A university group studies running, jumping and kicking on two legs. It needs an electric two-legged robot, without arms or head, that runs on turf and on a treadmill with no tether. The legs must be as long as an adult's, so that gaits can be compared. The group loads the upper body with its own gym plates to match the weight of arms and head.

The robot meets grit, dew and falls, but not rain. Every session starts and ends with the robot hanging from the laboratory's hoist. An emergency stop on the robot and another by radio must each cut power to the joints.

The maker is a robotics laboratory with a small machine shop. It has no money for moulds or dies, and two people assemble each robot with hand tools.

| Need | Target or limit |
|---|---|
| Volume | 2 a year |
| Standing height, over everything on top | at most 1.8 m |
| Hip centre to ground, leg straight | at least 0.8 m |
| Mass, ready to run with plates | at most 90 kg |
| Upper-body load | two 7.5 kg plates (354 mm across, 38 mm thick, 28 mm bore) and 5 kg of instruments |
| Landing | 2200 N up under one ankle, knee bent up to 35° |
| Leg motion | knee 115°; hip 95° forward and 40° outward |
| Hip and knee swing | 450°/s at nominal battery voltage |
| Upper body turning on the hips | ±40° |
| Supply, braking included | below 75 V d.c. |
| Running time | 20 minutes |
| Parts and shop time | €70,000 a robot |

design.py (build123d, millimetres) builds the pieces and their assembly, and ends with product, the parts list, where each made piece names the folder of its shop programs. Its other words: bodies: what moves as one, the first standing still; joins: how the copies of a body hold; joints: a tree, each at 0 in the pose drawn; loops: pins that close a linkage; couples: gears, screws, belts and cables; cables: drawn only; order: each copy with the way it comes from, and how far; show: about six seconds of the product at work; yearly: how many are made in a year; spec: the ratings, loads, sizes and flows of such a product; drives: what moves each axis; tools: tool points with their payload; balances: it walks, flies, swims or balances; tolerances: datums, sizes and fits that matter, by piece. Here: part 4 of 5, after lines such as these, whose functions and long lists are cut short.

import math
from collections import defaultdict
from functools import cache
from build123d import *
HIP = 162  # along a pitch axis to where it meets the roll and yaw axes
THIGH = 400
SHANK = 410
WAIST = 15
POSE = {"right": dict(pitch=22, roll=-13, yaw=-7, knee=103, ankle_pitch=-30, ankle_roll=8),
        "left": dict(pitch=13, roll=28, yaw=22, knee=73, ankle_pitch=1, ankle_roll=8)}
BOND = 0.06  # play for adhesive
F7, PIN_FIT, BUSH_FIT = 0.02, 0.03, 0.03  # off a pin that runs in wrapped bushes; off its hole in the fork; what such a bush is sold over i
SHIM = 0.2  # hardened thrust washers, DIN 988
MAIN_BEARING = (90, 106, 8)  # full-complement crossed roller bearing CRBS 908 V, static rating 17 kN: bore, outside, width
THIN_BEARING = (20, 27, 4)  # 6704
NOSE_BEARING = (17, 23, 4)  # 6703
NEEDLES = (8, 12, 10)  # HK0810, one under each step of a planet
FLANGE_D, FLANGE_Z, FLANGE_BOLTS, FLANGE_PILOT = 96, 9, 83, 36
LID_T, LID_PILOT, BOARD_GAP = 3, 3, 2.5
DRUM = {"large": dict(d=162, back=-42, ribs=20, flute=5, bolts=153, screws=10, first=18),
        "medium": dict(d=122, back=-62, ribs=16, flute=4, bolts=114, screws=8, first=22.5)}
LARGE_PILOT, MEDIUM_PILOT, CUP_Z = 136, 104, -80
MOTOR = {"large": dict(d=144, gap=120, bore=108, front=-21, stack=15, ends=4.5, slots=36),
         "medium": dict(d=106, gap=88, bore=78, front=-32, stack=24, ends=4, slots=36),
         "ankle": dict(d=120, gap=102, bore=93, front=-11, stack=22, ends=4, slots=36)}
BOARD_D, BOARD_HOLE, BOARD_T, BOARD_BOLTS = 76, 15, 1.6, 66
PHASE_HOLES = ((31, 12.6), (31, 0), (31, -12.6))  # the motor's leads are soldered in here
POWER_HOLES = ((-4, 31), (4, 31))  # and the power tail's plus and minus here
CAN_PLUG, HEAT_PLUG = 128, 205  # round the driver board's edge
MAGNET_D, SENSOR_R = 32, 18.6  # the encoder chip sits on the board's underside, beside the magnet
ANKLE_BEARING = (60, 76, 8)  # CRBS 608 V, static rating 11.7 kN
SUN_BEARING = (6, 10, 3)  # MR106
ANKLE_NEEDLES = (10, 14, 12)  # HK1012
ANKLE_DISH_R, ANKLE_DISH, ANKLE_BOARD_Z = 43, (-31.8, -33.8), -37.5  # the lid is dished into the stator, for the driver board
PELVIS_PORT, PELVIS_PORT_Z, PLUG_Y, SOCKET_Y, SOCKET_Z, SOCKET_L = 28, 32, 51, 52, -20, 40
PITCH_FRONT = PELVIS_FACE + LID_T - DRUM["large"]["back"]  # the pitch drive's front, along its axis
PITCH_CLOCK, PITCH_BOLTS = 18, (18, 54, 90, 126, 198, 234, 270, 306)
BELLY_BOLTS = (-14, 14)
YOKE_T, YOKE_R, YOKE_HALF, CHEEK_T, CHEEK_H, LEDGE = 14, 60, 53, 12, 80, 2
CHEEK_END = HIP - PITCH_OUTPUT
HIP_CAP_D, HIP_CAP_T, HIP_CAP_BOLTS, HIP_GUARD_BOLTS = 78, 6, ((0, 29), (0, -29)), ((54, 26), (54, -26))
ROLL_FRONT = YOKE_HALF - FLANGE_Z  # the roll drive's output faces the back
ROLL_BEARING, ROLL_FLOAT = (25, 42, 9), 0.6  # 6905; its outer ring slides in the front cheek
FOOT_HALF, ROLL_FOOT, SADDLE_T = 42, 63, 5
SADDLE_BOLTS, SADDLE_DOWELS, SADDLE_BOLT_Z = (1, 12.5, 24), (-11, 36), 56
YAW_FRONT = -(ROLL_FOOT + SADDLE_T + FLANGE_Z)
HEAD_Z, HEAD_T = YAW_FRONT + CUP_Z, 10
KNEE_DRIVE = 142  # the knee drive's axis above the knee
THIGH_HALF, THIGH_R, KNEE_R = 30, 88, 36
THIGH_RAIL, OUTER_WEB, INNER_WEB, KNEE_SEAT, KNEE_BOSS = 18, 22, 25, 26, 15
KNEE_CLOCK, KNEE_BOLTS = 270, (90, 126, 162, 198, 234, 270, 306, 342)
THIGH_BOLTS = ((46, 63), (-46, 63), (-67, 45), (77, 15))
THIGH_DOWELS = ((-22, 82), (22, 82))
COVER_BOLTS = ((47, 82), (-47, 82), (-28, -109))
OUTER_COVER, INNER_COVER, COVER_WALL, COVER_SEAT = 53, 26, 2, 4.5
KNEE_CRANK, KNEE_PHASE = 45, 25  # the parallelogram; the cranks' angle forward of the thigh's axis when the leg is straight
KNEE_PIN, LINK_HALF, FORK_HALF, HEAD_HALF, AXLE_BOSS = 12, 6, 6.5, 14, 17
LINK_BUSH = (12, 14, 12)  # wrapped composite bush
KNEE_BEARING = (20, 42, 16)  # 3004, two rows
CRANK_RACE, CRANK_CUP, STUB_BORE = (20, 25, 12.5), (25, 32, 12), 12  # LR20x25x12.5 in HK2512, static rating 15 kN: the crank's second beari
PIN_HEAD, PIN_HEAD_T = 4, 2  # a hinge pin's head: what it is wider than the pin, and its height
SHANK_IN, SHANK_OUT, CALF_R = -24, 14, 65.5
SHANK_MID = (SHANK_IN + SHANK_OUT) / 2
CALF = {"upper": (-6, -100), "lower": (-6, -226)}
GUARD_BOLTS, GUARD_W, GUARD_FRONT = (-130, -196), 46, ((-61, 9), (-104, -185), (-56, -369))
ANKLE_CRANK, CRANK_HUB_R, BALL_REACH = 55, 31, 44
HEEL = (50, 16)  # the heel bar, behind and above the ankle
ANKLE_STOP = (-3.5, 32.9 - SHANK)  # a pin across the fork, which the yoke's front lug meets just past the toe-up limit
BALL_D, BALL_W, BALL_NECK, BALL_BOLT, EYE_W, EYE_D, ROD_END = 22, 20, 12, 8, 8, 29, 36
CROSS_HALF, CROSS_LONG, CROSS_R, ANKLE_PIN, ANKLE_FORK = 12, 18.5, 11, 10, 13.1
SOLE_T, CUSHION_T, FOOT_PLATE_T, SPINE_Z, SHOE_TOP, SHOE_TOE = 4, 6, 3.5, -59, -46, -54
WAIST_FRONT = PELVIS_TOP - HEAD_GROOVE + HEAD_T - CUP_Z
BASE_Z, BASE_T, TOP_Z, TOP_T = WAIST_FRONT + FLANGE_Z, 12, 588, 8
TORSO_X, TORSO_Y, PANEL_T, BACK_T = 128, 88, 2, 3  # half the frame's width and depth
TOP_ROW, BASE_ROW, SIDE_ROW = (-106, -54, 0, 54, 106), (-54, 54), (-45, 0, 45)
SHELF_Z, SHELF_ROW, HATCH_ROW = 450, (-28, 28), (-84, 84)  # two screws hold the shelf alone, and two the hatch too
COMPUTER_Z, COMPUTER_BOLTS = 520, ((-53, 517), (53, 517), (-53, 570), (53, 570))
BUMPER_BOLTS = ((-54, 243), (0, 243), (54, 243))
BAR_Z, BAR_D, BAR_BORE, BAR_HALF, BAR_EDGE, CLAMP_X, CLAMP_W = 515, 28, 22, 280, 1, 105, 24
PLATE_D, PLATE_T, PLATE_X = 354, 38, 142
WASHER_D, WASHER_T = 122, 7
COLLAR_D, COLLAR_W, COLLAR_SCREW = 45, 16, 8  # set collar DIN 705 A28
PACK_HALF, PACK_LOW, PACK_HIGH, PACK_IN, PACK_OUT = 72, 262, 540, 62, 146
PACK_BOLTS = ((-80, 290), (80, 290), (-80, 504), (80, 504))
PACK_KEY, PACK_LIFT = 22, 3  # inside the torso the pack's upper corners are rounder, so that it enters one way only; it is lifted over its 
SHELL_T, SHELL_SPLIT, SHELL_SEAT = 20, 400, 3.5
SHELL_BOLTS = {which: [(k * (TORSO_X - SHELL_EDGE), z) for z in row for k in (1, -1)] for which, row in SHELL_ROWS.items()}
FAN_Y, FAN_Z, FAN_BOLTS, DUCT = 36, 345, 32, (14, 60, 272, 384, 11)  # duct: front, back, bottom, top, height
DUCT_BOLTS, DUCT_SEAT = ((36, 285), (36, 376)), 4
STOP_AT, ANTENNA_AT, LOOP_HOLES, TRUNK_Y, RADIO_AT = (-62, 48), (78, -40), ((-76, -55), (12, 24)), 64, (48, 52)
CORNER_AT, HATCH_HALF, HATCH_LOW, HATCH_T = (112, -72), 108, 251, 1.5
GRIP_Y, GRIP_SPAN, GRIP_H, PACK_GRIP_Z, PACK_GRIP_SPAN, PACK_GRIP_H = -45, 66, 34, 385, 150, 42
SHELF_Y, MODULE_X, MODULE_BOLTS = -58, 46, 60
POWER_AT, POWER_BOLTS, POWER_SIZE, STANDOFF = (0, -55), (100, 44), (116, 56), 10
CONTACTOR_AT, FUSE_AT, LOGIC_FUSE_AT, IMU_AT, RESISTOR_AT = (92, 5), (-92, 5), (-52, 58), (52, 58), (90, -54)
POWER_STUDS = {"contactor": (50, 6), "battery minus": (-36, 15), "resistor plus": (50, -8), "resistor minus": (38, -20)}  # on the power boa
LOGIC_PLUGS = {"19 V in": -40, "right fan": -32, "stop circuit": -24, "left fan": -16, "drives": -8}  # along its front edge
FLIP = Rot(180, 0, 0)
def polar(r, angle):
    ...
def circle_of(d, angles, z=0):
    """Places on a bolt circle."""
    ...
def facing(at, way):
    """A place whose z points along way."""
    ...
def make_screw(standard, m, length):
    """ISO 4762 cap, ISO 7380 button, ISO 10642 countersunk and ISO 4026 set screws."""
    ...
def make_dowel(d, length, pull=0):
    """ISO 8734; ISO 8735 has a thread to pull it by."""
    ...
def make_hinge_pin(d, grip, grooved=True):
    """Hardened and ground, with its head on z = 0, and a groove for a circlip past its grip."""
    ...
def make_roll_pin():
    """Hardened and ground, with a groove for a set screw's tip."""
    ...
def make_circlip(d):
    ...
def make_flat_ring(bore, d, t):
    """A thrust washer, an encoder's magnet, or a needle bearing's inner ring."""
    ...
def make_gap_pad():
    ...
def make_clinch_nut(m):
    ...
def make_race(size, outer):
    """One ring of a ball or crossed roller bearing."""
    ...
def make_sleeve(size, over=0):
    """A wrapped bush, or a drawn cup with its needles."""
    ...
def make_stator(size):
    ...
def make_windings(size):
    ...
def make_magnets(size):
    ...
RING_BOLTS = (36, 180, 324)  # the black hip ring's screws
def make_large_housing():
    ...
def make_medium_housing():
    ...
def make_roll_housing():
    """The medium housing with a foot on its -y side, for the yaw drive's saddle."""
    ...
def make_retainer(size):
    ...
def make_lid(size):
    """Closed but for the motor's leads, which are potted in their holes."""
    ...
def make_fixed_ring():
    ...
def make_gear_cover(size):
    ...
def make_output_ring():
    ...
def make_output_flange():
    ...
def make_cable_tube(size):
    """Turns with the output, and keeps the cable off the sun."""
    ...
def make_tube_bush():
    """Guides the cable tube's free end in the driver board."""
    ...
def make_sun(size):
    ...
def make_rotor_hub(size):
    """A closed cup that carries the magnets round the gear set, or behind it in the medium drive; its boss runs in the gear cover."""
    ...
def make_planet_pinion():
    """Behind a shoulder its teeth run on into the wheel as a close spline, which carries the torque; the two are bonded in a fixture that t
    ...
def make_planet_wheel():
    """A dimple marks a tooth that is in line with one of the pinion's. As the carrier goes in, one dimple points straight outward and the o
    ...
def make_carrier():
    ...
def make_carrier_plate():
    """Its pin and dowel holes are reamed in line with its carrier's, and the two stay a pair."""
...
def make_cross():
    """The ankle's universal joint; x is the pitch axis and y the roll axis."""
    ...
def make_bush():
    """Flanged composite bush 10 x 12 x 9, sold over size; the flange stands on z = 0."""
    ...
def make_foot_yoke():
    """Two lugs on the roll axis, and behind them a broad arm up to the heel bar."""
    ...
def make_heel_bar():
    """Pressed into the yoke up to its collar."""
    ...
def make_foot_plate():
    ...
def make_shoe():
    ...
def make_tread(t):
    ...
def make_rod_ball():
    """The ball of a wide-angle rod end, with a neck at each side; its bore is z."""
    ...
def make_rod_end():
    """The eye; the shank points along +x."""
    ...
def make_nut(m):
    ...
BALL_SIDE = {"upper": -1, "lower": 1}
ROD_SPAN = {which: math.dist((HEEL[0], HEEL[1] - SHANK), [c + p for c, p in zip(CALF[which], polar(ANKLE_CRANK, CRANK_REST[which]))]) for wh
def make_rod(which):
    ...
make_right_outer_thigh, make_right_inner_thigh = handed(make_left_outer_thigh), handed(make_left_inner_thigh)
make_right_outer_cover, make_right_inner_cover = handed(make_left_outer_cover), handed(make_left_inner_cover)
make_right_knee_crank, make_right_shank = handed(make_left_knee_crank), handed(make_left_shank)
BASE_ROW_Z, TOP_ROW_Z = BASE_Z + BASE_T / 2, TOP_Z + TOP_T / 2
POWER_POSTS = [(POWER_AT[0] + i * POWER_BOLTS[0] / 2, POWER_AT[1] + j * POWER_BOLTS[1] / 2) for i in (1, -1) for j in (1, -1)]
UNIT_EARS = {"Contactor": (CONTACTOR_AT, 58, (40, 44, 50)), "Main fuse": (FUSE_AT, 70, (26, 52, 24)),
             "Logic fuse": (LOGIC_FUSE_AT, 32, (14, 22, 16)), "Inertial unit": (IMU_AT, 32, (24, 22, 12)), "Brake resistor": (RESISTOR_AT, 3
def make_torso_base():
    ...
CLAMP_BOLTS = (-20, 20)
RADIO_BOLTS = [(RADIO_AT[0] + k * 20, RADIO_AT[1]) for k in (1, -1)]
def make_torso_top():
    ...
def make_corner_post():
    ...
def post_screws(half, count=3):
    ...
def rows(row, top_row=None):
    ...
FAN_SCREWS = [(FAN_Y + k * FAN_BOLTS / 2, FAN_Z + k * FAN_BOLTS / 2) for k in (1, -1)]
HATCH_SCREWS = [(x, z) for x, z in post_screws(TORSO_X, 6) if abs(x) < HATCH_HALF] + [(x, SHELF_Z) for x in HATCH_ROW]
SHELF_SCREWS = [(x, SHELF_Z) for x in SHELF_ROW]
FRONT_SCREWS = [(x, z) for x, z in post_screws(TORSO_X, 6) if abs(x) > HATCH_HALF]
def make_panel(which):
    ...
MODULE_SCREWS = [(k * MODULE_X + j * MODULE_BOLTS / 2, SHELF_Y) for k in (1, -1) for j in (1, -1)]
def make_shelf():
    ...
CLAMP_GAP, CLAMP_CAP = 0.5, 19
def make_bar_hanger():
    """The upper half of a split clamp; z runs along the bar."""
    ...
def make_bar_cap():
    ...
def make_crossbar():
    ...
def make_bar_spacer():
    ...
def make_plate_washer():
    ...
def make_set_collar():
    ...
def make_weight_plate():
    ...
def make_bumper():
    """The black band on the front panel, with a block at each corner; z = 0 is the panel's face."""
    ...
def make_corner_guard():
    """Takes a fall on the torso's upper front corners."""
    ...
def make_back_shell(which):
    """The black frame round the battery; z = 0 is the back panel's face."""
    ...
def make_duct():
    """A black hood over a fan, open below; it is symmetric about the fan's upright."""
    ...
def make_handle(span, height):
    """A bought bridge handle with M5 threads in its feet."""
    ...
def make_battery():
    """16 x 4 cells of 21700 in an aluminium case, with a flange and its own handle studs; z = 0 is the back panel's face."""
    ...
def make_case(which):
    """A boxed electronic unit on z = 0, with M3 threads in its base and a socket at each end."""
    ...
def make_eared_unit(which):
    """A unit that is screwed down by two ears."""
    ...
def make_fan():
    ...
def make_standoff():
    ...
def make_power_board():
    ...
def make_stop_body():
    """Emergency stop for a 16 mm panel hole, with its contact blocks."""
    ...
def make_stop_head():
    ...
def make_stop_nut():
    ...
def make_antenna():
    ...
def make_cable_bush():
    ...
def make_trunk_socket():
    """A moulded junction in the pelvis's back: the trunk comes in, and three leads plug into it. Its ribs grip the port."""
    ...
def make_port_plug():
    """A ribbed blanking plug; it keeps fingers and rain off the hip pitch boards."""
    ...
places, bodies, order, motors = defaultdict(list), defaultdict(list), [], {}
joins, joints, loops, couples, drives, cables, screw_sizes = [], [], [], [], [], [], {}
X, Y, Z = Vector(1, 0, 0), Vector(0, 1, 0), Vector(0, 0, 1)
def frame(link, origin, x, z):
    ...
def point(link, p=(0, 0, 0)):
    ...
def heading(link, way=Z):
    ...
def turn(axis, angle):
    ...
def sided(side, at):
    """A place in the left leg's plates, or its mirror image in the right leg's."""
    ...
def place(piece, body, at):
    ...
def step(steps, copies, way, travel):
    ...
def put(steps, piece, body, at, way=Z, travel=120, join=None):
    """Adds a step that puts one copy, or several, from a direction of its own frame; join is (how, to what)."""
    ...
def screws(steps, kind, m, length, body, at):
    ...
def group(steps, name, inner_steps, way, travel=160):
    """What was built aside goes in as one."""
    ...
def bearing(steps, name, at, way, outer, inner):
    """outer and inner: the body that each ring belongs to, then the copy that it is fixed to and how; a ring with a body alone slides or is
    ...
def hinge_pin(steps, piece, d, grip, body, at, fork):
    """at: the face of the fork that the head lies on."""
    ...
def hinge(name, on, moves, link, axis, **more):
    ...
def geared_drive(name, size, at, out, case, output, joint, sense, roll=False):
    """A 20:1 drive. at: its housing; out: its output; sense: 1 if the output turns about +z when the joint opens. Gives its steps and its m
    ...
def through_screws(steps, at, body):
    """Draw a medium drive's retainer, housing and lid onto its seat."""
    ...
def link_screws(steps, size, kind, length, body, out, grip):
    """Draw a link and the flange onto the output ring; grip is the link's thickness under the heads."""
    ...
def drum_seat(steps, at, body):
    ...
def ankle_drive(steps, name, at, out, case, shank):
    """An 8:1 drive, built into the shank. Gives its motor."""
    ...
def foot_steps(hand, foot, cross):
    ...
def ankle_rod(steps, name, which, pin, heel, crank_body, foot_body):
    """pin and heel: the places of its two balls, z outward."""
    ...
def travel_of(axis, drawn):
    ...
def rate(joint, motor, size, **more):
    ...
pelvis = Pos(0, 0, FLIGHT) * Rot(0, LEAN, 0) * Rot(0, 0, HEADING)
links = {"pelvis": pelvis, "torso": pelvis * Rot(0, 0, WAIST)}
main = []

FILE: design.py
def leg(hand, side):
    pose, title = POSE[hand], hand.capitalize()
    yoke_b, hip_b, thigh_b, crank_b, link_b, shank_b, cross_b, foot_b = (f"{hand} {n}" for n in ("yoke", "hip", "thigh", "knee crank", "knee link", "shank", "cross", "foot"))
    outward = Vector(*heading(pitch_axis(side)))
    link, on = pelvis, "pelvis"
    for key, name, body, origin, axis in (("pitch", "hip pitch", yoke_b, outward * HIP, outward * -side), ("roll", "hip roll", hip_b, (0, 0, 0), Y * -side), ("yaw", "hip yaw", thigh_b, (0, 0, 0), Z * side),
                                          ("knee", "knee", shank_b, Z * -THIGH, X), ("ankle_pitch", "ankle pitch", cross_b, (side * SHANK_MID, 0, -SHANK), X), ("ankle_roll", "ankle roll", foot_b, (0, 0, 0), Y * -side)):
        link = link * Pos(*origin)
        hinge(f"{hand} {name}", on, body, link, axis, range=travel_of(key, pose[key]))
        links[body] = link = link * turn(axis, pose[key])
        on = body
    yoke, hip, thigh, foot = links[yoke_b], links[hip_b], links[thigh_b], links[foot_b]
    upper, lower = frame(thigh, Z * (KNEE_DRIVE - THIGH), Y, X), frame(links[shank_b], (0, 0, 0), Y, X)
    in_thigh, in_shank = (lambda at: upper * sided(side, at)), (lambda at: lower * sided(side, at))

    # shank, ankle and foot
    calf, pair = [], {}
    shank = put(calf, f"{title} shank", shank_b, lower)
    put(calf, "Planet pin 10x35", shank_b, in_shank(Pos(*ANKLE_STOP, SHANK_MID - 17.5)), travel=60, join=("press", shank))  # the foot's stop
    balls = {}
    for which in CALF:
        at, heel = in_shank(calf_place(which)), foot * facing((side * BALL_SIDE[which] * BALL_REACH, *HEEL), X * side * BALL_SIDE[which])
        x, y, z = point(lower.inverse() * heel)
        x, y, z = x - CALF[which][0], y - CALF[which][1], side * z - SHANK_MID - BALL_SIDE[which] * BALL_REACH
        reach = math.hypot(x, y)
        swing = math.atan2(y, x) - math.acos((ANKLE_CRANK ** 2 + reach ** 2 + z ** 2 - ROD_SPAN[which] ** 2) / (2 * ANKLE_CRANK * reach))
        out = in_shank(calf_place(which) * Rot(0, 0, BALL_SIDE[which] * math.degrees(swing)))
        pair[which] = ankle_drive(calf, f"{hand} {which} ankle", at, out, shank_b, shank)
        balls[which] = out * Pos(ANKLE_CRANK, 0, CRANK_FACE + BALL_W / 2), heel
    group(calf, foot_b, foot_steps(hand, foot, links[cross_b]), heading(lower, -Y))
    hinge_pin(calf, "Ankle pin", ANKLE_PIN, SHANK_OUT - SHANK_IN, shank_b, in_shank(Pos(0, -SHANK, SHANK_OUT)), shank)
    for which in CALF:
        ankle_rod(calf, f"{hand} {which} rod", which, *balls[which], f"{hand} {which} ankle crank", foot_b)
    put(calf, "Shin guard", shank_b, lower * Pos(0, 0, side * SHANK_MID), -X)
    screws(calf, "Cap screw", 4, 10, shank_b, [in_shank(facing((SHANK_FRONT - 4, y, SHANK_MID), -X)) for y in GUARD_BOLTS])
    rate(f"{hand} ankle pitch", pair["upper"], "ankle", **{"with": f"{hand} ankle roll"})
    rate(f"{hand} ankle roll", pair["lower"], "ankle", **{"with": f"{hand} ankle pitch"})

    # the knee's parallelogram
    crank = upper * Rot(0, 0, 90 + KNEE_PHASE + pose["knee"])
    in_crank, rod, parts = (lambda at: crank * sided(side, at)), upper * Pos(*polar(KNEE_CRANK, 90 + KNEE_PHASE + pose["knee"])) * Rot(0, 0, -90), []
    knee_link = put(parts, "Knee link", link_b, rod)
    put(parts, "Link bush", link_b, [rod * Pos(x, 0, -LINK_HALF) for x in (0, KNEE_DRIVE)], travel=20, join=("press", knee_link))
    group(calf, link_b, parts, heading(rod, -X))
    hinge_pin(calf, "Link pin", KNEE_PIN, 2 * HEAD_HALF, shank_b, in_shank(Pos(*KNEE_PIN_AT, HEAD_HALF)), shank)
    knee_crank = put(calf, f"{title} knee crank", crank_b, crank, -Y, 80)
    put(calf, "Crank pin", crank_b, in_crank(Pos(KNEE_CRANK, 0, CRANK_FACE_Z - PIN_HEAD_T)), Z, 60, ("press", knee_crank))
    put(calf, "Crank race", crank_b, in_crank(Pos(0, 0, CRANK_BACK) * FLIP), Z, 30, ("glue", knee_crank))
    hinge(crank_b, thigh_b, crank_b, upper, Z)
    hinge(link_b, crank_b, link_b, rod, Z)
    loops.append({"between": [link_b, shank_b], "at": point(lower, (*KNEE_PIN_AT, 0)), "axis": heading(lower)})

    # thigh
    steps, inward = [], heading(upper, Z * -side)
    outer = put(steps, f"{title} outer thigh", thigh_b, upper)
    put(steps, "Dowel 6x24", thigh_b, [in_thigh(Pos(x, y, -12)) for x, y in THIGH_DOWELS], -Z, 40, ("press", outer))
    at, out = in_thigh(Pos(0, 0, KNEE_SEAT) * Rot(0, 0, KNEE_CLOCK) * FLIP), in_crank(Pos(0, 0, KNEE_SEAT) * FLIP)
    parts, motor = geared_drive(f"{hand} knee", "large", at, out, thigh_b, crank_b, crank_b, -side)
    group(steps, f"{hand} knee drive", parts, heading(at, -Z))
    screws(steps, "Cap screw", 4, 50, thigh_b, [in_thigh(Rot(0, 0, KNEE_CLOCK) * p) for p in circle_of(DRUM["large"]["bolts"], KNEE_BOLTS, KNEE_SEAT - DRUM["large"]["back"] + LID_T)])
    rate(f"{hand} knee", motor, "large")
    group(steps, shank_b, calf, inward, 200)
    screws(steps, "Cap screw", 4, 25, crank_b, [in_crank(p * Pos(0, 0, -CRANK_SINK)) for p in CRANK_SCREWS])
    parts = []
    inner = put(parts, f"{title} inner thigh", thigh_b, upper)
    put(parts, "Crank needle cup", thigh_b, in_thigh(Pos(0, 0, CRANK_BACK - 1) * FLIP), -Z, 40, ("press", inner))
    group(steps, f"{hand} inner thigh", parts, inward)
    screws(steps, "Cap screw", 5, 40, thigh_b, [in_thigh(Pos(x, y, -THIGH_HALF) * FLIP) for x, y in THIGH_BOLTS])
    for half, at in ((outer, Location()), (inner, FLIP)):
        bearing(steps, "Knee bearing", in_shank(at * Pos(0, 0, AXLE_BOSS)), Z, [thigh_b, half, "press"], [shank_b])
    put(steps, "Knee axle", shank_b, in_shank(Location()))
    put(steps, "Axle washer", shank_b, in_shank(FLIP * Pos(0, 0, AXLE_END)), travel=30)
    screws(steps, "Button screw", 8, 16, shank_b, in_shank(FLIP * Pos(0, 0, AXLE_END + 3)))
    for name, way, at in (("outer", 1, Location()), ("inner", -1, FLIP)):
        face = upper * Pos(0, 0, side * way * THIGH_HALF)
        if name == "outer":
            parts = []
            cover = put(parts, f"{title} outer cover", thigh_b, face)
            put(parts, "Vent membrane", thigh_b, in_thigh(Pos(0, 0, THIGH_HALF + OUTER_COVER - COVER_WALL)), -Z, 60, ("glue", cover))
            group(steps, f"{hand} outer cover", parts, heading(face, Z * side))
        else:
            put(steps, f"{title} inner cover", thigh_b, face, Z * -side)
        screws(steps, "Cap screw", 3, 10, thigh_b, [in_thigh(Pos(x, y, way * (THIGH_HALF + COVER_SEAT)) * at) for x, y in COVER_BOLTS])

    # hip yaw and roll
    drum_seat(steps, thigh * Pos(0, 0, HEAD_Z), thigh_b)
    at, out = frame(thigh, Z * YAW_FRONT, -X, Z), frame(hip, Z * YAW_FRONT, Y, Z)
    parts, motor = geared_drive(f"{hand} hip yaw", "medium", at, out, thigh_b, hip_b, f"{hand} hip yaw", -side)
    group(steps, f"{hand} hip yaw drive", parts, heading(at))
    through_screws(steps, at, thigh_b)
    rate(f"{hand} hip yaw", motor, "medium")
    put(steps, "Saddle", hip_b, out * Pos(0, 0, FLANGE_Z))
    link_screws(steps, "medium", "Sunk screw", 22, hip_b, out, SADDLE_T)
    at, out = frame(hip, Y * ROLL_FRONT, -X, Y), frame(yoke, Y * ROLL_FRONT, -outward, Y)
    parts, motor = geared_drive(f"{hand} hip roll", "medium", at, out, hip_b, yoke_b, f"{hand} hip roll", side, roll=True)
    housing, front, nose = f"Roll housing-{len(places['Roll housing'])}", frame(yoke, Y * -YOKE_HALF, -outward, -Y), []
    cap = put(nose, "Roll cap", hip_b, at)
    bearing(nose, "Roll bearing", front, Z, [yoke_b], [hip_b, cap, "press"])
    group(parts, f"{hand} roll cap", nose, heading(at, -Z))
    through_screws(parts, at, hip_b)
    rate(f"{hand} hip roll", motor, "roll")
    group(steps, f"{hand} hip roll drive", parts, heading(hip))
    for k in (1, -1):
        on_rib = lambda row: [hip * facing((k * (FOOT_HALF + SADDLE_RIB), y, -SADDLE_BOLT_Z), X * k) for y in row]
        put(steps, "Pull dowel", hip_b, [p * Pos(0, 0, -20) for p in on_rib(SADDLE_DOWELS)], travel=30, join=("press", housing))
        screws(steps, "Sunk screw", 5, 16, hip_b, on_rib(SADDLE_BOLTS))
    rear, parts = frame(yoke, Y * YOKE_HALF, -outward, Y), []
    put(steps, "Rear cheek", yoke_b, rear)
    link_screws(steps, "medium", "Cap screw", 30, yoke_b, out, CHEEK_T)
    put(parts, "Front cheek", yoke_b, front)
    put(parts, "Hip cap", yoke_b, front * Pos(0, 0, CHEEK_T))
    screws(parts, "Sunk screw", 3, 12, yoke_b, [front * Pos(x, y, CHEEK_T + HIP_CAP_T) for x, y in HIP_CAP_BOLTS])
    group(steps, f"{hand} front cheek", parts, heading(front))

    # hip pitch
    at, out = pelvis * pitch_axis(side) * Pos(0, 0, PITCH_FRONT) * Rot(0, 0, PITCH_CLOCK), frame(yoke, outward * (PITCH_FRONT - HIP), Y, outward)
    parts, motor = geared_drive(f"{hand} hip pitch", "large", at, out, "pelvis", yoke_b, f"{hand} hip pitch", -side)
    group(main, f"{hand} hip pitch drive", parts, heading(at))
    screws(main, "Cap screw", 4, 50, "pelvis", [at * p for p in circle_of(DRUM["large"]["bolts"], PITCH_BOLTS)])
    rate(f"{hand} hip pitch", motor, "large")
    put(main, "Hip ring", "pelvis", at)
    screws(main, "Cap screw", 3, 8, "pelvis", [at * p for p in circle_of(DRUM["large"]["bolts"], RING_BOLTS, HIP_RING_FRONT - 5)])
    base = put(main, "Yoke base", yoke_b, out * Pos(0, 0, FLANGE_Z))
    link_screws(main, "large", "Cap screw", 25, yoke_b, out, 7)
    group(main, f"{hand} leg", steps, heading(at), 300)
    for cheek in (front, rear):
        put(main, "Pull dowel", yoke_b, [cheek * p * Pos(0, 0, -CHEEK_T - 10) for p in CHEEK_PINS], travel=30, join=("press", base))
        screws(main, "Cap screw", 5, 16, yoke_b, [cheek * p * Pos(0, 0, -5) for p in CHEEK_SCREWS])
    put(main, "Hip guard", yoke_b, rear * Pos(0, 0, CHEEK_T))
    screws(main, "Cap screw", 3, 10, yoke_b, [rear * Pos(x, y, CHEEK_T + 4) for x, y in HIP_GUARD_BOLTS])


def waist():
    at, out = frame(pelvis, Z * WAIST_FRONT, -X, Z), links["torso"] * Pos(0, 0, WAIST_FRONT)
    hinge("waist", "pelvis", "torso", at, Z, range=travel_of("waist", WAIST))
    drum_seat(main, at * Pos(0, 0, CUP_Z), "pelvis")
    parts, motor = geared_drive("waist", "medium", at, out, "pelvis", "torso", "waist", 1)
    group(main, "waist drive", parts, heading(at))
    through_screws(main, at, "pelvis")
    rate("waist", motor, "medium")
    put(main, "Torso base", "torso", links["torso"])
    link_screws(main, "medium", "Cap screw", 25, "torso", out, BASE_T - 5)


def clinch(steps, m, panel, at):
    """Nuts in a panel's inner face."""
    put(steps, f"Clinch nut M{m}", "torso", [p * FLIP for p in at], travel=10, join=("press", panel))


def torso():
    t, floor, roof = links["torso"], BASE_Z + BASE_T, TOP_Z + TOP_T
    on_panel = lambda panel, spots, z: [panel * Pos(x, y, z) for x, y in spots]
    put(main, "Standoff", "torso", on_panel(t, POWER_POSTS, floor), travel=20)
    put(main, "Power board", "torso", t * Pos(*POWER_AT, floor + STANDOFF))
    screws(main, "Cap screw", 3, 6, "torso", on_panel(t, POWER_POSTS, floor + STANDOFF + BOARD_T))
    for unit, ((x, y), span, _) in UNIT_EARS.items():
        put(main, unit, "torso", t * Pos(x, y, floor))
        screws(main, "Cap screw", 4, 8, "torso", on_panel(t, [(x, y - span / 2), (x, y + span / 2)], floor + 3))

    steps = []
    top = put(steps, "Torso top", "torso", t)
    put(steps, "Cable bush", "torso", on_panel(t, LOOP_HOLES, roof), travel=20, join=("snap", top))
    put(steps, "Top handle", "torso", t * Pos(0, GRIP_Y, roof))
    screws(steps, "Cap screw", 5, 12, "torso", [t * Pos(k * GRIP_SPAN / 2, GRIP_Y, roof - 3) * FLIP for k in (1, -1)])
    put(steps, "Radio stop", "torso", t * Pos(*RADIO_AT, roof - 3) * FLIP)
    screws(steps, "Button screw", 3, 8, "torso", on_panel(t, RADIO_BOLTS, roof))
    put(steps, "Antenna", "torso", t * Pos(*ANTENNA_AT, roof), travel=20)
    put(steps, "Antenna nut", "torso", t * Pos(*ANTENNA_AT, roof - 3) * FLIP, travel=20)
    step(steps, [place(part, "torso", t * Pos(*STOP_AT, roof)) for part in ("Stop switch", "Stop button")], heading(t), 60)
    put(steps, "Stop nut", "torso", t * Pos(*STOP_AT, roof - 3), -Z, 40)
    clamps = [frame(t, (k * CLAMP_X, 0, BAR_Z), Y, X) for k in (1, -1)]
    hangers = put(steps, "Bar hanger", "torso", clamps, -Y)
    screws(steps, "Cap screw", 6, 20, "torso", on_panel(t, [(k * CLAMP_X, y) for k in (1, -1) for y in CLAMP_BOLTS], roof))
    bar = put(steps, "Crossbar", "torso", frame(t, Z * BAR_Z, Y, X), -Y)
    caps = put(steps, "Bar cap", "torso", clamps, -Y, 60)
    screws(steps, "Cap screw", 6, 30, "torso", [at * facing((x, -CLAMP_CAP, 0), -Y) for at in clamps for x in CLAMP_BOLTS])
    joins.extend([half, bar, "clamp"] for half in hangers + caps)
    side_screws = lambda k, spots: [t * facing((k * (TORSO_X + PANEL_T), y, z), X * k) for y, z in spots]
    for k in (1, -1):
        wall, outside = [], frame(t, (k * (TORSO_X + PANEL_T), FAN_Y, 0), Y * k, X * k)
        panel = put(wall, "Side panel", "torso", frame(t, X * (k * (TORSO_X + PANEL_T / 2) - PANEL_T / 2), Y, X))
        clinch(wall, 3, panel, [outside * Pos(0, z, -PANEL_T) for _, z in DUCT_BOLTS])
        for j, quarter in ((-1, 45 + 45 * k), (1, 225 - 45 * k)):
            post = place("Corner post", "torso", t * Pos(k * TORSO_X, j * TORSO_Y) * Rot(0, 0, quarter))
            step(wall, [post], heading(outside, -Z), 60)
        screws(wall, "Button screw", 3, 6, "torso", side_screws(k, post_screws(TORSO_Y)))
        put(wall, "Fan", "torso", outside * Pos(0, FAN_Z, -PANEL_T) * FLIP)
        screws(wall, "Button screw", 3, 16, "torso", side_screws(k, FAN_SCREWS))
        put(wall, "Fan nut", "torso", [at * Pos(0, 0, -PANEL_T - 10) * FLIP for at in side_screws(k, FAN_SCREWS)], travel=10)
        put(wall, "Fan hood", "torso", outside)
        screws(wall, "Cap screw", 3, 8, "torso", [outside * Pos(0, z, DUCT_SEAT) for _, z in DUCT_BOLTS])
        group(steps, ("right", "left")[k > 0] + " wall", wall, heading(outside), 200)
        screws(steps, "Button screw", 4, 10, "torso", side_screws(k, [(y, TOP_ROW_Z) for y in SIDE_ROW]))
    group(main, "torso frame", steps, heading(t), 200)
    for k in (1, -1):
        screws(main, "Button screw", 4, 10, "torso", side_screws(k, [(y, BASE_ROW_Z) for y in SIDE_ROW]))

    front, back, steps = frame(t, Y * -TORSO_Y, X, -Y), frame(t, Y * TORSO_Y, -X, Y), []
    put(steps, "Shelf", "torso", t)
    for k, unit in ((1, "CAN converter"), (-1, "Logic supply")):
        put(steps, unit, "torso", t * Pos(k * MODULE_X, SHELF_Y, SHELF_Z - 4) * FLIP)
    screws(steps, "Cap screw", 3, 8, "torso", on_panel(t, MODULE_SCREWS, SHELF_Z - 1))
    panel = put(steps, "Front panel", "torso", front)
    clinch(steps, 3, panel, on_panel(front, BUMPER_BOLTS, 0))
    screws(steps, "Button screw", 3, 8, "torso", on_panel(front, SHELF_SCREWS, PANEL_T))
    put(steps, "Computer", "torso", frame(front, Y * COMPUTER_Z, -X, -Z))
    screws(steps, "Button screw", 3, 8, "torso", on_panel(front, COMPUTER_BOLTS, PANEL_T))
    group(main, "front wall", steps, heading(front))
    screws(main, "Button screw", 3, 6, "torso", on_panel(front, FRONT_SCREWS, PANEL_T))
    put(main, "Front hatch", "torso", front * Pos(0, 0, PANEL_T))
    screws(main, "Button screw", 3, 8, "torso", on_panel(front, HATCH_SCREWS, PANEL_T + HATCH_T))
    screws(main, "Button screw", 3, 8, "torso", on_panel(front, rows(BASE_ROW, TOP_ROW), PANEL_T))
    corners = [(k * CORNER_AT[0], CORNER_AT[1]) for k in (1, -1)]
    put(main, "Corner guard", "torso", on_panel(t, corners, roof))
    screws(main, "Cap screw", 3, 10, "torso", on_panel(t, corners, roof + 4))
    put(main, "Bumper", "torso", front * Pos(0, 0, PANEL_T))
    screws(main, "Cap screw", 3, 8, "torso", on_panel(front, BUMPER_BOLTS, PANEL_T + 4))
    steps = []
    panel = put(steps, "Back panel", "torso", back)
    clinch(steps, 4, panel, on_panel(back, PACK_BOLTS, 0))
    group(main, "back wall", steps, heading(back))
    screws(main, "Button screw", 3, 6, "torso", on_panel(back, post_screws(TORSO_X), BACK_T))
    screws(main, "Button screw", 4, 10, "torso", on_panel(back, rows(BASE_ROW), BACK_T))
    for which in SHELL_BOLTS:
        put(main, f"{which.capitalize()} back shell", "torso", back * Pos(0, 0, BACK_T))
        screws(main, "Cap screw", 3, 10, "torso", on_panel(back, SHELL_BOLTS[which], BACK_T + SHELL_SEAT))
    grip = back * Pos(0, PACK_GRIP_Z, PACK_OUT - TORSO_Y) * Rot(0, 0, 90)
    main.append({"put": [place("Battery", "torso", back * Pos(0, 0, BACK_T)), place("Battery handle", "torso", grip)], "path": [heading(back, Y * (PACK_LIFT - 0.5)), heading(back, Z * 120)]})
    screws(main, "Cap screw", 4, 10, "torso", on_panel(back, PACK_BOLTS, BACK_T + 3))
    for k in (1, -1):
        along = lambda x: frame(t, (k * x, 0, BAR_Z), Y, X * k)
        for piece, x in (("Bar spacer", TORSO_X + PANEL_T), ("Weight plate", PLATE_X), ("Plate washer", PLATE_X + PLATE_T), ("Set collar", PLATE_X + PLATE_T + WASHER_T)):
            put(main, piece, "torso", along(x), travel=160)
        screws(main, "Set screw", COLLAR_SCREW, 8, "torso", along(PLATE_X + PLATE_T + WASHER_T) * facing((BAR_D / 2 + 8, 0, COLLAR_W / 2), X))


put(main, "Pelvis", "pelvis", pelvis)
put(main, "Trunk socket", "pelvis", pelvis * facing((0, SOCKET_Y, SOCKET_Z), Y), join=("press", "Pelvis-1"))
for k in (1, -1):
    put(main, "Port plug", "pelvis", pelvis * facing((0, k * PLUG_Y, PELVIS_PORT_Z), Y * k), join=("press", "Pelvis-1"))
put(main, "Belly guard", "pelvis", pelvis, -Z, 60)
screws(main, "Cap screw", 4, 12, "pelvis", [pelvis * Pos(0, y, BELLY_Z) * FLIP for y in BELLY_BOLTS])
waist()
leg("right", -1)
leg("left", 1)
torso()
order += main


# ================================================================ cables
# Power rail: battery 57.6 V (67.2 V full), 30 A running, 150 A peak -> 60 A fuse -> contactor with precharge -> power board.
#   There a 40 A fuse for each leg and a 30 A fuse for the waist guard all that follows: the trunk (6 x 4 mm2, six CAN pairs, 19 V) to the junction in the pelvis,
#   and a lead down each leg through the hollow shafts: 2 x 4 mm2 (85 A for a second), laced, with its CAN pairs and 19 V in the gaps. All are PTFE wires, good for 200 C.
#   Each of the 13 driver boards has a power tail of 2 x 2.5 mm2 (45 A) soldered in, and a socket for CAN and 19 V. Drops to waist, knees and ankles are flat, 3 x 8, and of 2.5 mm2 too.
#   A drive draws 43 A at most, for its peak torque and its top speed don't come together.
#   Tails, drops and leads end in keyed 45 A plugs, and each lead is parted by such plugs at the junction, under the hip guard, under the inner thigh cover and in the shin guard.
#   Their crimped contacts pass the 11 mm shafts one by one, and the housings snap on afterward; each tail is plugged, with 60 mm to spare, before its drive is drawn onto its seat.
#   Each board feeds its own motor by three phase leads (50 A peak), reads its thermistor and the rail's voltage, and carries the encoder chip beside the rotor's magnet. There are no brakes.
#   Braking charges the battery. With the contactor or the battery's protection open, the power board's chopper holds the rail at 73 V with the brake resistor (33 A, 2.4 kW).
#   It switches off after 300 J. The driver boards short their motors' windings when the contactor opens or the rail passes 74 V.
# Logic rail: 60 A fuse -> 5 A fuse -> logic supply, 19 V, 5 A -> computer, CAN converter, fans, radio stop, contactor coil, and the logic of the driver boards.
#   The inertial unit hangs on the computer's USB (5 V), the CAN converter on its EtherCAT port. The last board of each CAN bus has its terminator bridged in.
#   The robot is switched on hanging from its crossbar, which puts each joint within half a rotor's turn of its zero; the boards count the turns from there, through a stop too.
# Stop circuit: 19 V -> stop button -> radio stop's relay -> contactor coil. Either opens the contactor and cuts all drives; the logic stays on.
LEG_LEAD, DROP, PHASES, TAIL, SIGNAL, TRUNK, MAINS = 6, 3, 2.5, 2.5, 1.5, 14, 7
splices = {}


def on(body, link, *points):
    return [(body, Vector(*point(link, p))) for p in points]


def route(d, finish, corners):
    """A cable along straight runs, which bends at each corner with a radius of three diameters."""
    ways = [(b - a).normalized() for (_, a), (_, b) in zip(corners, corners[1:])]
    through = [(*corners[0], ways[0])]
    for (body, corner), came, goes in zip(corners[1:], ways, ways[1:]):
        back = 3.05 * d * math.tan(math.radians(came.get_angle(goes)) / 2)
        through += [(body, corner - came * back, came), (body, corner + goes * back, goes)] if back > 0.1 else [(body, corner, came)]
    through.append((*corners[-1], ways[-1]))
    cables.append({"d": d, "finish": finish, "through": [[body, [round(v, 2) for v in at], [round(v, 4) for v in way]] for body, at, way in through]})


def board_face(size):
    return (ANKLE_BOARD_Z if size == "ankle" else DRUM[size]["back"] - LID_T - BOARD_GAP) - BOARD_T


def board_leads():
    """Phase leads and thermistor pair come from the end windings through holes in the lid; the tails go from the splice to their pads and their socket."""
    runs = {"large": [(61, -40.5), (53, -50.5)], "medium": [(46.5, -60)], "ankle": [(54, -37), (48.5, -42.2)]}
    sensors = {"large": (62, 55), "medium": (46, 43.5), "ankle": (53.5, 48.5)}  # radii at the windings and at the board
    for name, (size, body, at) in motors.items():
        face, motor = board_face(size), MOTOR[size]
        landing = face + (BOARD_T + 1.4 if size == "medium" else -1.4)
        for (x, y), colour in zip(PHASE_HOLES, ("red", "black", "blue")):
            route(PHASES, colour + " rubber", on(body, at, *[(r, y / 4, z) for r, z in runs[size]], (x, y, landing)))
        edge = lambda r, angle, height=2.7: (*polar(r, -angle), face - height)
        crown = motor["front"] - motor["stack"] - motor["ends"]
        route(1.2, "white rubber", on(body, at, edge(sensors[size][0], HEAT_PLUG, face - crown), edge(sensors[size][1], HEAT_PLUG), edge(36, HEAT_PLUG)))
        splice = point(at.inverse(), splices[name]) if size == "ankle" else (0, 0, face - 3.7)
        for (x, y), colour, r in zip(POWER_HOLES, ("red", "black"), (44.5, 47.5)):
            run = [edge(r, CAN_PLUG + 17), edge(r, CAN_PLUG - 16)] if size == "ankle" else [(x, -20, face - 3.7)]
            route(TAIL, colour + " rubber", on(body, at, splice, *run, (x, -y, face - 1.4)))
        can = edge(44, CAN_PLUG + 20) if size == "ankle" else edge(43, CAN_PLUG - 20, 3.7)
        route(SIGNAL, "yellow rubber", on(body, at, splice, can, edge(42, CAN_PLUG), edge(35.5, CAN_PLUG)))


def leg_cables(hand, side):
    yoke, hip, thigh, shank = (f"{hand} {n}" for n in ("yoke", "hip", "thigh", "shank"))
    roll = motors[f"{hand} hip roll"][2]
    outward = Vector(*heading(pitch_axis(side)))
    base = frame(links[yoke], outward * -CHEEK_END, Y, outward)  # x to the back
    upper, lower = frame(links[thigh], Z * (KNEE_DRIVE - THIGH), Y, X), frame(links[shank], (0, 0, 0), Y, X)
    plate = lambda body, link, *points: on(body, link, *[(x, y, side * z) for x, y, z in points])
    black, knee_splice, shin_splice = "black rubber", (0, 40, -45), (-84, -95, 7)
    service_loop = [(0, 16, -45), (-62, -8, -45), (-48, -52, -45), (26, -62, -43), (12, -100, -41), (-17, -122, -37.5)]  # gives the knee its 40 mm of slack
    route(LEG_LEAD, black, on("pelvis", pelvis, (side * 4, SOCKET_Y, SOCKET_Z - 3), (side * 4, 34, SOCKET_Z - 3)) + on("pelvis", pelvis * pitch_axis(side), (0, 0, 4), (0, 0, 30))
          + on(yoke, base, (-1.5, 0, -14), (-1.5, 0, 10), (YOKE_HALF + 29, 0, 10), (YOKE_HALF + 29, 0, CHEEK_END)) + on(yoke, links[yoke], (0, ROLL_FRONT, 0))
          + on(hip, roll, (0, 0, -55), (0, 0, -87.2), (0, -58.5, -87.2)) + on(hip, links[hip], (0, 2.2, -58.5), (0, 2.2, -82))
          + on(thigh, links[thigh], (0, 0, -140)) + plate(thigh, upper, (0, 88, 0), (0, 64, -45), knee_splice, *service_loop, (-17, -170, -37), (-17, -198, -37))
          + plate(shank, lower, (-55, -30, -42), (-76, -64, -10), shin_splice))
    route(DROP, black, plate(thigh, upper, knee_splice, (0, 0, -41), (0, 0, KNEE_SEAT - board_face("large") + 3.7)))
    outside, inside = SHANK_IN - GATE_Z, SHANK_OUT + GATE_Z
    for which, run in (("upper", [(-79, -80, outside), (-51, -87, outside)]),
                       ("lower", [(-88, -150, 8), (-88, -190, 8), (-84, -222, 2), (-82, -244, -12), (-79, -246, inside), (-51, -239, inside)])):
        drop = plate(shank, lower, shin_splice, *run)
        route(DROP, black, drop)
        splices[f"{hand} {which} ankle"] = drop[-1][1]

def torso_cables():
    t, deck, roof = links["torso"], BASE_Z + BASE_T + STANDOFF + BOARD_T, TOP_Z + TOP_T
    inside = lambda d, finish, *points: route(d, finish, on("torso", t, *points))
    red, black, grey = "red rubber", "black rubber", "light grey plastic"
    route(TRUNK, black, on("torso", t, (0, -32, deck + 7), (0, 34.5, deck + 7), (0, TRUNK_Y + 30, BASE_Z - 19)) + on("pelvis", pelvis, (0, 195, 75), (0, 195, SOCKET_Z), (0, SOCKET_Y + SOCKET_L, SOCKET_Z)))
    route(DROP, black, on("pelvis", pelvis, (0, SOCKET_Y, SOCKET_Z + 7), (0, 42, SOCKET_Z + 7), (0, 0, 50), (0, 0, WAIST_FRONT + board_face("medium") - 3.7)))
    inside(MAINS, red, (-7, 52, 281), (-7, 18, 281), (-92, 18, 270), (-92, 18, 220))  # battery to fuse
    inside(MAINS, red, (-92, -8, 220), (-92, -8, 256), (-20, -8, 268), (92, -6, 270), (92, -6, 246))  # fuse to contactor
    stud = lambda name, z=deck: (POWER_AT[0] + POWER_STUDS[name][0], POWER_AT[1] + POWER_STUDS[name][1], z)
    plug = lambda name, z: [(LOGIC_PLUGS[name], -76, deck), (LOGIC_PLUGS[name], -76, z)]
    inside(MAINS, red, (92, 16, 246), (92, 16, 286), stud("contactor", 286), stud("contactor"))  # contactor to power board
    inside(MAINS, black, (7, 52, 281), (7, 20, 281), stud("battery minus", 290), stud("battery minus"))  # battery's return
    for name, k, z in (("resistor plus", 1, 228), ("resistor minus", -1, 234)):
        terminal = RESISTOR_AT[0], RESISTOR_AT[1] + k * UNIT_EARS["Brake resistor"][2][1] / 4
        inside(3, red, stud(name), stud(name, z), (*terminal, z), (*terminal, BASE_Z + BASE_T + 20))
    inside(4, black, *plug("19 V in", 300), (-104, -52, 390), (-104, -56, 431), (-80, -58, 431))  # 19 V to the power board, and the logic supply's return
    inside(3, black, *plug("drives", 245), (-3, -26, 245), (-3, -26, deck + 13))  # 19 V into the trunk
    inside(3, red, (-89, -8, 217.5), (-66, -8, 217.5), (-52, 24, 236), (-52, 52.5, 236), (-52, 52.5, 212))  # main fuse to logic fuse
    inside(3, red, (-52, 63.5, 212), (-52, 63.5, 245), (-112, 40, 250), (-114, -44, 380), (-114, -63, 431), (-80, -63, 431))  # logic fuse to logic supply
    inside(3, black, (-12, -58, 431), (12, -58, 431))  # logic supply to CAN converter
    inside(4, black, (-80, -53, 433), (-108, -48, 433), (-84, -28, 470), (-80, -55, 514), (-52.5, -55.5, 514))  # logic supply to computer
    inside(5, black, (3, -26, deck + 13), (3, -26, 262), (106, -52, 390), (106, -62, 431.5), (80, -62, 431.5))  # six CAN pairs, from the trunk to the converter
    inside(5, grey, (-52.5, -55.5, 520), (-79, -55.5, 520), (-79, -55, roof + 62), (2, 20, roof + 84), (15, 24, roof + 30), (15, 24, 470), (112, -10, 431), (112, -54, 431.5), (80, -54, 431.5))  # EtherCAT
    inside(4, grey, (-52.5, -55.5, 526), (-73, -55.5, 526), (-73, -55, roof + 50), (-4, 20, roof + 76), (9, 24, roof + 30), (9, 24, 470), (52, 30, 300), (52, 52.5, 240), (52, 52.5, 208))  # USB of the inertial unit
    inside(3, black, *plug("stop circuit", 300), (-62, 30, 420), (-62, 48, 545), (-62, 48, roof - 28))  # 19 V to the stop button
    inside(3, black, (-56.5, 48, roof - 22), (0, 52, roof - 13.5), (26, 52, roof - 13.5))  # stop button to radio stop
    inside(3, black, (70, 55, roof - 13.5), (86, 55, roof - 13.5), (86, 40, 480), (104, 5, 300), (104, 5, 241))  # radio stop to contactor coil
    inside(2, black, (70, 48, roof - 13.5), (82, 48, roof - 13.5), (78, -40, roof - 18), (78, -40, roof - 8))  # antenna
    for k, fan in ((1, "left fan"), (-1, "right fan")):
        inside(2, black, *plug(fan, 296), (k * 123, 0, 310), (k * 123, FAN_Y - 20, FAN_Z - 10))


leg_cables("right", -1)
leg_cables("left", 1)
board_leads()
torso_cables()


if __name__ == "__main__":
    assembly = Compound(children=[
        *[at * make_pelvis() for at in places["Pelvis"]],  # Pelvis
        *[at * make_belly_guard() for at in places["Belly guard"]],  # Belly guard
        *[at * make_hip_ring() for at in places["Hip ring"]],  # Hip ring
        *[at * make_yoke_base() for at in places["Yoke base"]],  # Yoke base
        *[at * make_front_cheek() for at in places["Front cheek"]],  # Front cheek
        *[at * make_rear_cheek() for at in places["Rear cheek"]],  # Rear cheek
        *[at * make_hip_cap() for at in places["Hip cap"]],  # Hip cap
        *[at * make_hip_guard() for at in places["Hip guard"]],  # Hip guard
        *[at * make_roll_housing() for at in places["Roll housing"]],  # Roll housing
        *[at * make_roll_cap() for at in places["Roll cap"]],  # Roll cap
        *[at * make_saddle() for at in places["Saddle"]],  # Saddle
        *[at * make_drum_seat() for at in places["Drum seat"]],  # Drum seat
        *[at * make_left_outer_thigh() for at in places["Left outer thigh"]],  # Left outer thigh
        *[at * make_left_inner_thigh() for at in places["Left inner thigh"]],  # Left inner thigh
        *[at * make_left_outer_cover() for at in places["Left outer cover"]],  # Left outer cover
        *[at * make_left_inner_cover() for at in places["Left inner cover"]],  # Left inner cover
        *[at * make_left_knee_crank() for at in places["Left knee crank"]],  # Left knee crank
        *[at * make_left_shank() for at in places["Left shank"]],  # Left shank
        *[at * make_right_outer_thigh() for at in places["Right outer thigh"]],  # Right outer thigh
        *[at * make_right_inner_thigh() for at in places["Right inner thigh"]],  # Right inner thigh
        *[at * make_right_outer_cover() for at in places["Right outer cover"]],  # Right outer cover
        *[at * make_right_inner_cover() for at in places["Right inner cover"]],  # Right inner cover
        *[at * make_right_knee_crank() for at in places["Right knee crank"]],  # Right knee crank
        *[at * make_right_shank() for at in places["Right shank"]],  # Right shank
        *[at * make_knee_link() for at in places["Knee link"]],  # Knee link
        *[at * make_knee_axle() for at in places["Knee axle"]],  # Knee axle
        *[at * make_axle_washer() for at in places["Axle washer"]],  # Axle washer
        *[at * make_shin_guard() for at in places["Shin guard"]],  # Shin guard
        *[at * make_calf_cap() for at in places["Calf cap"]],  # Calf cap
        *[at * make_ankle_crank() for at in places["Ankle crank"]],  # Ankle crank
        *[at * make_rod("upper") for at in places["Long rod"]],  # Long rod
        *[at * make_rod("lower") for at in places["Short rod"]],  # Short rod
        *[at * make_cross() for at in places["Ankle cross"]],  # Ankle cross
        *[at * make_foot_yoke() for at in places["Foot yoke"]],  # Foot yoke
        *[at * make_heel_bar() for at in places["Heel bar"]],  # Heel bar
        *[at * make_foot_plate() for at in places["Foot plate"]],  # Foot plate
        *[at * make_shoe() for at in places["Shoe"]],  # Shoe
        *[at * make_tread(CUSHION_T) for at in places["Cushion"]],  # Cushion
        *[at * make_tread(SOLE_T) for at in places["Sole"]],  # Sole
        *[at * make_large_housing() for at in places["Large housing"]],  # Large housing
        *[at * make_medium_housing() for at in places["Medium housing"]],  # Medium housing
        *[at * make_retainer("large") for at in places["Large retainer"]],  # Large retainer
        *[at * make_lid("large") for at in places["Large lid"]],  # Large lid
        *[at * make_cable_tube("large") for at in places["Large cable tube"]],  # Large cable tube
        *[at * make_sun("large") for at in places["Large sun"]],  # Large sun
        *[at * make_rotor_hub("large") for at in places["Large rotor hub"]],  # Large rotor hub
        *[at * make_retainer("medium") for at in places["Medium retainer"]],  # Medium retainer
        *[at * make_lid("medium") for at in places["Medium lid"]],  # Medium lid
        *[at * make_cable_tube("medium") for at in places["Medium cable tube"]],  # Medium cable tube
        *[at * make_sun("medium") for at in places["Medium sun"]],  # Medium sun
        *[at * make_rotor_hub("medium") for at in places["Medium rotor hub"]],  # Medium rotor hub
        *[at * make_fixed_ring() for at in places["Fixed ring"]],  # Fixed ring
        *[at * make_gear_cover("large") for at in places["Gear cover"]],  # Gear cover
        *[at * make_output_ring() for at in places["Output ring"]],  # Output ring
        *[at * make_output_flange() for at in places["Output flange"]],  # Output flange
        *[at * make_planet_pinion() for at in places["Planet pinion"]],  # Planet pinion
        *[at * make_planet_wheel() for at in places["Planet wheel"]],  # Planet wheel
        *[at * make_carrier() for at in places["Carrier"]],  # Carrier
        *[at * make_carrier_plate() for at in places["Carrier plate"]],  # Carrier plate
        *[at * make_tube_bush() for at in places["Tube bush"]],  # Tube bush
        *[at * make_rotor_hub("ankle") for at in places["Ankle rotor hub"]],  # Ankle rotor hub
        *[at * make_ankle_sun() for at in places["Ankle sun"]],  # Ankle sun
        *[at * make_ankle_planet() for at in places["Ankle planet"]],  # Ankle planet
        *[at * make_ankle_ring() for at in places["Ankle ring"]],  # Ankle ring
        *[at * make_clamp_washer() for at in places["Clamp washer"]],  # Clamp washer
        *[at * make_gear_cover("ankle") for at in places["Ankle gear cover"]],  # Ankle gear cover
        *[at * make_ankle_carrier() for at in places["Ankle carrier"]],  # Ankle carrier
        *[at * make_ankle_carrier_plate() for at in places["Ankle carrier plate"]],  # Ankle carrier plate
        *[at * make_ankle_lid() for at in places["Ankle lid"]],  # Ankle lid
        *[at * make_driver_board() for at in places["Driver board"]],  # Driver board
        *[at * make_power_board() for at in places["Power board"]],  # Power board
        *[at * make_torso_base() for at in places["Torso base"]],  # Torso base
        *[at * make_torso_top() for at in places["Torso top"]],  # Torso top
        *[at * make_corner_post() for at in places["Corner post"]],  # Corner post
        *[at * make_shelf() for at in places["Shelf"]],  # Shelf
        *[at * make_panel("front") for at in places["Front panel"]],  # Front panel
        *[at * make_panel("hatch") for at in places["Front hatch"]],  # Front hatch
        *[at * make_corner_guard() for at in places["Corner guard"]],  # Corner guard
        *[at * make_panel("side") for at in places["Side panel"]],  # Side panel
        *[at * make_panel("back") for at in places["Back panel"]],  # Back panel
        *[at * make_bumper() for at in places["Bumper"]],  # Bumper
        *[at * make_back_shell("lower") for at in places["Lower back shell"]],  # Lower back shell
        *[at * make_back_shell("upper") for at in places["Upper back shell"]],  # Upper back shell
        *[at * make_duct() for at in places["Fan hood"]],  # Fan hood
        *[at * make_bar_hanger() for at in places["Bar hanger"]],  # Bar hanger
        *[at * make_bar_cap() for at in places["Bar cap"]],  # Bar cap
        *[at * make_crossbar() for at in places["Crossbar"]],  # Crossbar
        *[at * make_bar_spacer() for at in places["Bar spacer"]],  # Bar spacer
        *[at * make_plate_washer() for at in places["Plate washer"]],  # Plate washer
        *[at * make_stator("large") for at in places["Large stator"]],  # Large stator
        *[at * make_windings("large") for at in places["Large windings"]],  # Large windings
        *[at * make_magnets("large") for at in places["Large magnet ring"]],  # Large magnet ring
        *[at * make_stator("medium") for at in places["Medium stator"]],  # Medium stator
        *[at * make_windings("medium") for at in places["Medium windings"]],  # Medium windings
        *[at * make_stator("medium") for at in places["Roll stator"]],  # Roll stator
        *[at * make_windings("medium") for at in places["Roll windings"]],  # Roll windings
        *[at * make_magnets("medium") for at in places["Medium magnet ring"]],  # Medium magnet ring
        *[at * make_stator("ankle") for at in places["Ankle stator"]],  # Ankle stator
        *[at * make_windings("ankle") for at in places["Ankle windings"]],  # Ankle windings
        *[at * make_magnets("ankle") for at in places["Ankle magnet ring"]],  # Ankle magnet ring
        *[at * make_race(MAIN_BEARING, True) for at in places["Main bearing outer ring"]],  # Main bearing outer ring
        *[at * make_race(MAIN_BEARING, False) for at in places["Main bearing inner ring"]],  # Main bearing inner ring
        *[at * make_race(ANKLE_BEARING, True) for at in places["Ankle bearing outer ring"]],  # Ankle bearing outer ring
        *[at * make_race(ANKLE_BEARING, False) for at in places["Ankle bearing inner ring"]],  # Ankle bearing inner ring
        *[at * make_race(THIN_BEARING, True) for at in places["Rotor bearing outer ring"]],  # Rotor bearing outer ring
        *[at * make_race(THIN_BEARING, False) for at in places["Rotor bearing inner ring"]],  # Rotor bearing inner ring
        *[at * make_race(NOSE_BEARING, True) for at in places["Nose bearing outer ring"]],  # Nose bearing outer ring
        *[at * make_race(NOSE_BEARING, False) for at in places["Nose bearing inner ring"]],  # Nose bearing inner ring
        *[at * make_race(SUN_BEARING, True) for at in places["Sun bearing outer ring"]],  # Sun bearing outer ring
        *[at * make_race(SUN_BEARING, False) for at in places["Sun bearing inner ring"]],  # Sun bearing inner ring
        *[at * make_race(KNEE_BEARING, True) for at in places["Knee bearing outer ring"]],  # Knee bearing outer ring
        *[at * make_race(KNEE_BEARING, False) for at in places["Knee bearing inner ring"]],  # Knee bearing inner ring
        *[at * make_race(ROLL_BEARING, True) for at in places["Roll bearing outer ring"]],  # Roll bearing outer ring
        *[at * make_race(ROLL_BEARING, False) for at in places["Roll bearing inner ring"]],  # Roll bearing inner ring
        *[at * make_sleeve(NEEDLES) for at in places["Needle cup"]],  # Needle cup
        *[at * make_sleeve(ANKLE_NEEDLES) for at in places["Ankle needle cup"]],  # Ankle needle cup
        *[at * make_sleeve(CRANK_CUP) for at in places["Crank needle cup"]],  # Crank needle cup
        *[at * make_flat_ring(*CRANK_RACE) for at in places["Crank race"]],  # Crank race
        *[at * make_flat_ring(NEEDLES[0] + BOND, 14, SHIM) for at in places["Thrust washer 8"]],  # Thrust washer 8
        *[at * make_flat_ring(ANKLE_NEEDLES[0] + BOND, 16, SHIM) for at in places["Thrust washer 10"]],  # Thrust washer 10
        *[at * make_sleeve(LINK_BUSH, BUSH_FIT) for at in places["Link bush"]],  # Link bush
        *[at * make_dowel(6, 20, 4) for at in places["Pull dowel"]],  # Pull dowel
        *[at * make_clinch_nut(3) for at in places["Clinch nut M3"]],  # Clinch nut M3
        *[at * make_clinch_nut(4) for at in places["Clinch nut M4"]],  # Clinch nut M4
        *[at * make_bush() for at in places["Ankle bush"]],  # Ankle bush
        *[at * make_rod_end() for at in places["Rod end"]],  # Rod end
        *[at * make_rod_ball() for at in places["Rod end ball"]],  # Rod end ball
        *[at * make_nut(8) for at in places["Lock nut"]],  # Lock nut
        *[at * make_nut(6) for at in places["Antenna nut"]],  # Antenna nut
        *[at * make_nut(3) for at in places["Fan nut"]],  # Fan nut
        *[at * make_flat_ring(THIN_BEARING[0] + BOND, MAGNET_D, 2.5) for at in places["Encoder ring"]],  # Encoder ring
        *[at * make_flat_ring(SUN_BEARING[0] + BOND, MAGNET_D, 2) for at in places["Encoder disc"]],  # Encoder disc
        *[at * make_gap_pad() for at in places["Gap pad"]],  # Gap pad
        *[at * make_vent_membrane() for at in places["Vent membrane"]],  # Vent membrane
        *[at * make_port_plug() for at in places["Port plug"]],  # Port plug
        *[at * make_trunk_socket() for at in places["Trunk socket"]],  # Trunk socket
        *[at * make_cable_bush() for at in places["Cable bush"]],  # Cable bush
        *[at * make_weight_plate() for at in places["Weight plate"]],  # Weight plate
        *[at * make_set_collar() for at in places["Set collar"]],  # Set collar
        *[at * make_battery() for at in places["Battery"]],  # Battery
        *[at * make_handle(PACK_GRIP_SPAN, PACK_GRIP_H) for at in places["Battery handle"]],  # Battery handle
        *[at * make_handle(GRIP_SPAN, GRIP_H) for at in places["Top handle"]],  # Top handle
        *[at * make_case("Computer") for at in places["Computer"]],  # Computer
        *[at * make_case("CAN converter") for at in places["CAN converter"]],  # CAN converter
        *[at * make_case("Logic supply") for at in places["Logic supply"]],  # Logic supply
        *[at * make_case("Radio stop") for at in places["Radio stop"]],  # Radio stop
        *[at * make_eared_unit("Contactor") for at in places["Contactor"]],  # Contactor
        *[at * make_eared_unit("Main fuse") for at in places["Main fuse"]],  # Main fuse
        *[at * make_eared_unit("Logic fuse") for at in places["Logic fuse"]],  # Logic fuse
        *[at * make_eared_unit("Inertial unit") for at in places["Inertial unit"]],  # Inertial unit
        *[at * make_eared_unit("Brake resistor") for at in places["Brake resistor"]],  # Brake resistor
        *[at * make_fan() for at in places["Fan"]],  # Fan
        *[at * make_standoff() for at in places["Standoff"]],  # Standoff
        *[at * make_stop_body() for at in places["Stop switch"]],  # Stop switch
        *[at * make_stop_head() for at in places["Stop button"]],  # Stop button
        *[at * make_stop_nut() for at in places["Stop nut"]],  # Stop nut
        *[at * make_antenna() for at in places["Antenna"]],  # Antenna
        *[at * make_screw("ISO7380", 3, 6) for at in places["Button screw M3x6"]],  # Button screw M3x6
        *[at * make_screw("ISO7380", 3, 8) for at in places["Button screw M3x8"]],  # Button screw M3x8
        *[at * make_screw("ISO7380", 3, 16) for at in places["Button screw M3x16"]],  # Button screw M3x16
        *[at * make_screw("ISO7380", 4, 10) for at in places["Button screw M4x10"]],  # Button screw M4x10
        *[at * make_screw("ISO7380", 8, 16) for at in places["Button screw M8x16"]],  # Button screw M8x16
        *[at * make_screw("ISO4762", 3, 6) for at in places["Cap screw M3x6"]],  # Cap screw M3x6
        *[at * make_screw("ISO4762", 3, 8) for at in places["Cap screw M3x8"]],  # Cap screw M3x8
        *[at * make_screw("ISO4762", 3, 10) for at in places["Cap screw M3x10"]],  # Cap screw M3x10
        *[at * make_screw("ISO4762", 4, 8) for at in places["Cap screw M4x8"]],  # Cap screw M4x8
        *[at * make_screw("ISO4762", 4, 10) for at in places["Cap screw M4x10"]],  # Cap screw M4x10
        *[at * make_screw("ISO4762", 4, 12) for at in places["Cap screw M4x12"]],  # Cap screw M4x12
        *[at * make_screw("ISO4762", 4, 25) for at in places["Cap screw M4x25"]],  # Cap screw M4x25
        *[at * make_screw("ISO4762", 4, 30) for at in places["Cap screw M4x30"]],  # Cap screw M4x30
        *[at * make_screw("ISO4762", 4, 50) for at in places["Cap screw M4x50"]],  # Cap screw M4x50
        *[at * make_screw("ISO4762", 4, 90) for at in places["Cap screw M4x90"]],  # Cap screw M4x90
        *[at * make_screw("ISO4762", 5, 12) for at in places["Cap screw M5x12"]],  # Cap screw M5x12
        *[at * make_screw("ISO4762", 5, 16) for at in places["Cap screw M5x16"]],  # Cap screw M5x16
        *[at * make_screw("ISO4762", 5, 20) for at in places["Cap screw M5x20"]],  # Cap screw M5x20
        *[at * make_screw("ISO4762", 5, 40) for at in places["Cap screw M5x40"]],  # Cap screw M5x40
        *[at * make_screw("ISO4762", 6, 16) for at in places["Cap screw M6x16"]],  # Cap screw M6x16
        *[at * make_screw("ISO4762", 6, 20) for at in places["Cap screw M6x20"]],  # Cap screw M6x20
        *[at * make_screw("ISO4762", 6, 30) for at in places["Cap screw M6x30"]],  # Cap screw M6x30
        *[at * make_screw("ISO4762", 8, 30) for at in places["Cap screw M8x30"]],  # Cap screw M8x30
        *[at * make_dowel(3, 16) for at in places["Dowel 3x16"]],  # Dowel 3x16
        *[at * make_dowel(4, 10) for at in places["Dowel 4x10"]],  # Dowel 4x10
        *[at * make_dowel(4, 22) for at in places["Dowel 4x22"]],  # Dowel 4x22
        *[at * make_dowel(5, 16) for at in places["Dowel 5x16"]],  # Dowel 5x16
        *[at * make_dowel(6, 24) for at in places["Dowel 6x24"]],  # Dowel 6x24
        *[at * make_dowel(8, 30) for at in places["Planet pin 8x30"]],  # Planet pin 8x30
        *[at * make_dowel(10, 35) for at in places["Planet pin 10x35"]],  # Planet pin 10x35
        *[at * make_roll_pin() for at in places["Roll pin"]],  # Roll pin
        *[at * make_hinge_pin(ANKLE_PIN, SHANK_OUT - SHANK_IN) for at in places["Ankle pin"]],  # Ankle pin
        *[at * make_hinge_pin(KNEE_PIN, 2 * HEAD_HALF) for at in places["Link pin"]],  # Link pin
        *[at * make_hinge_pin(KNEE_PIN, CRANK_FACE_Z - PIN_HEAD_T - CRANK_BACK, False) for at in places["Crank pin"]],  # Crank pin
        *[at * make_circlip(10) for at in places["Circlip 10"]],  # Circlip 10
        *[at * make_circlip(12) for at in places["Circlip 12"]],  # Circlip 12
        *[at * make_screw("ISO4026", 4, 6) for at in places["Set screw M4x6"]],  # Set screw M4x6
        *[at * make_screw("ISO4026", 8, 8) for at in places["Set screw M8x8"]],  # Set screw M8x8
        *[at * make_screw("ISO10642", 3, 8) for at in places["Sunk screw M3x8"]],  # Sunk screw M3x8
        *[at * make_screw("ISO10642", 3, 12) for at in places["Sunk screw M3x12"]],  # Sunk screw M3x12
        *[at * make_screw("ISO10642", 3, 16) for at in places["Sunk screw M3x16"]],  # Sunk screw M3x16
        *[at * make_screw("ISO10642", 4, 10) for at in places["Sunk screw M4x10"]],  # Sunk screw M4x10
        *[at * make_screw("ISO10642", 4, 12) for at in places["Sunk screw M4x12"]],  # Sunk screw M4x12
        *[at * make_screw("ISO10642", 4, 22) for at in places["Sunk screw M4x22"]],  # Sunk screw M4x22
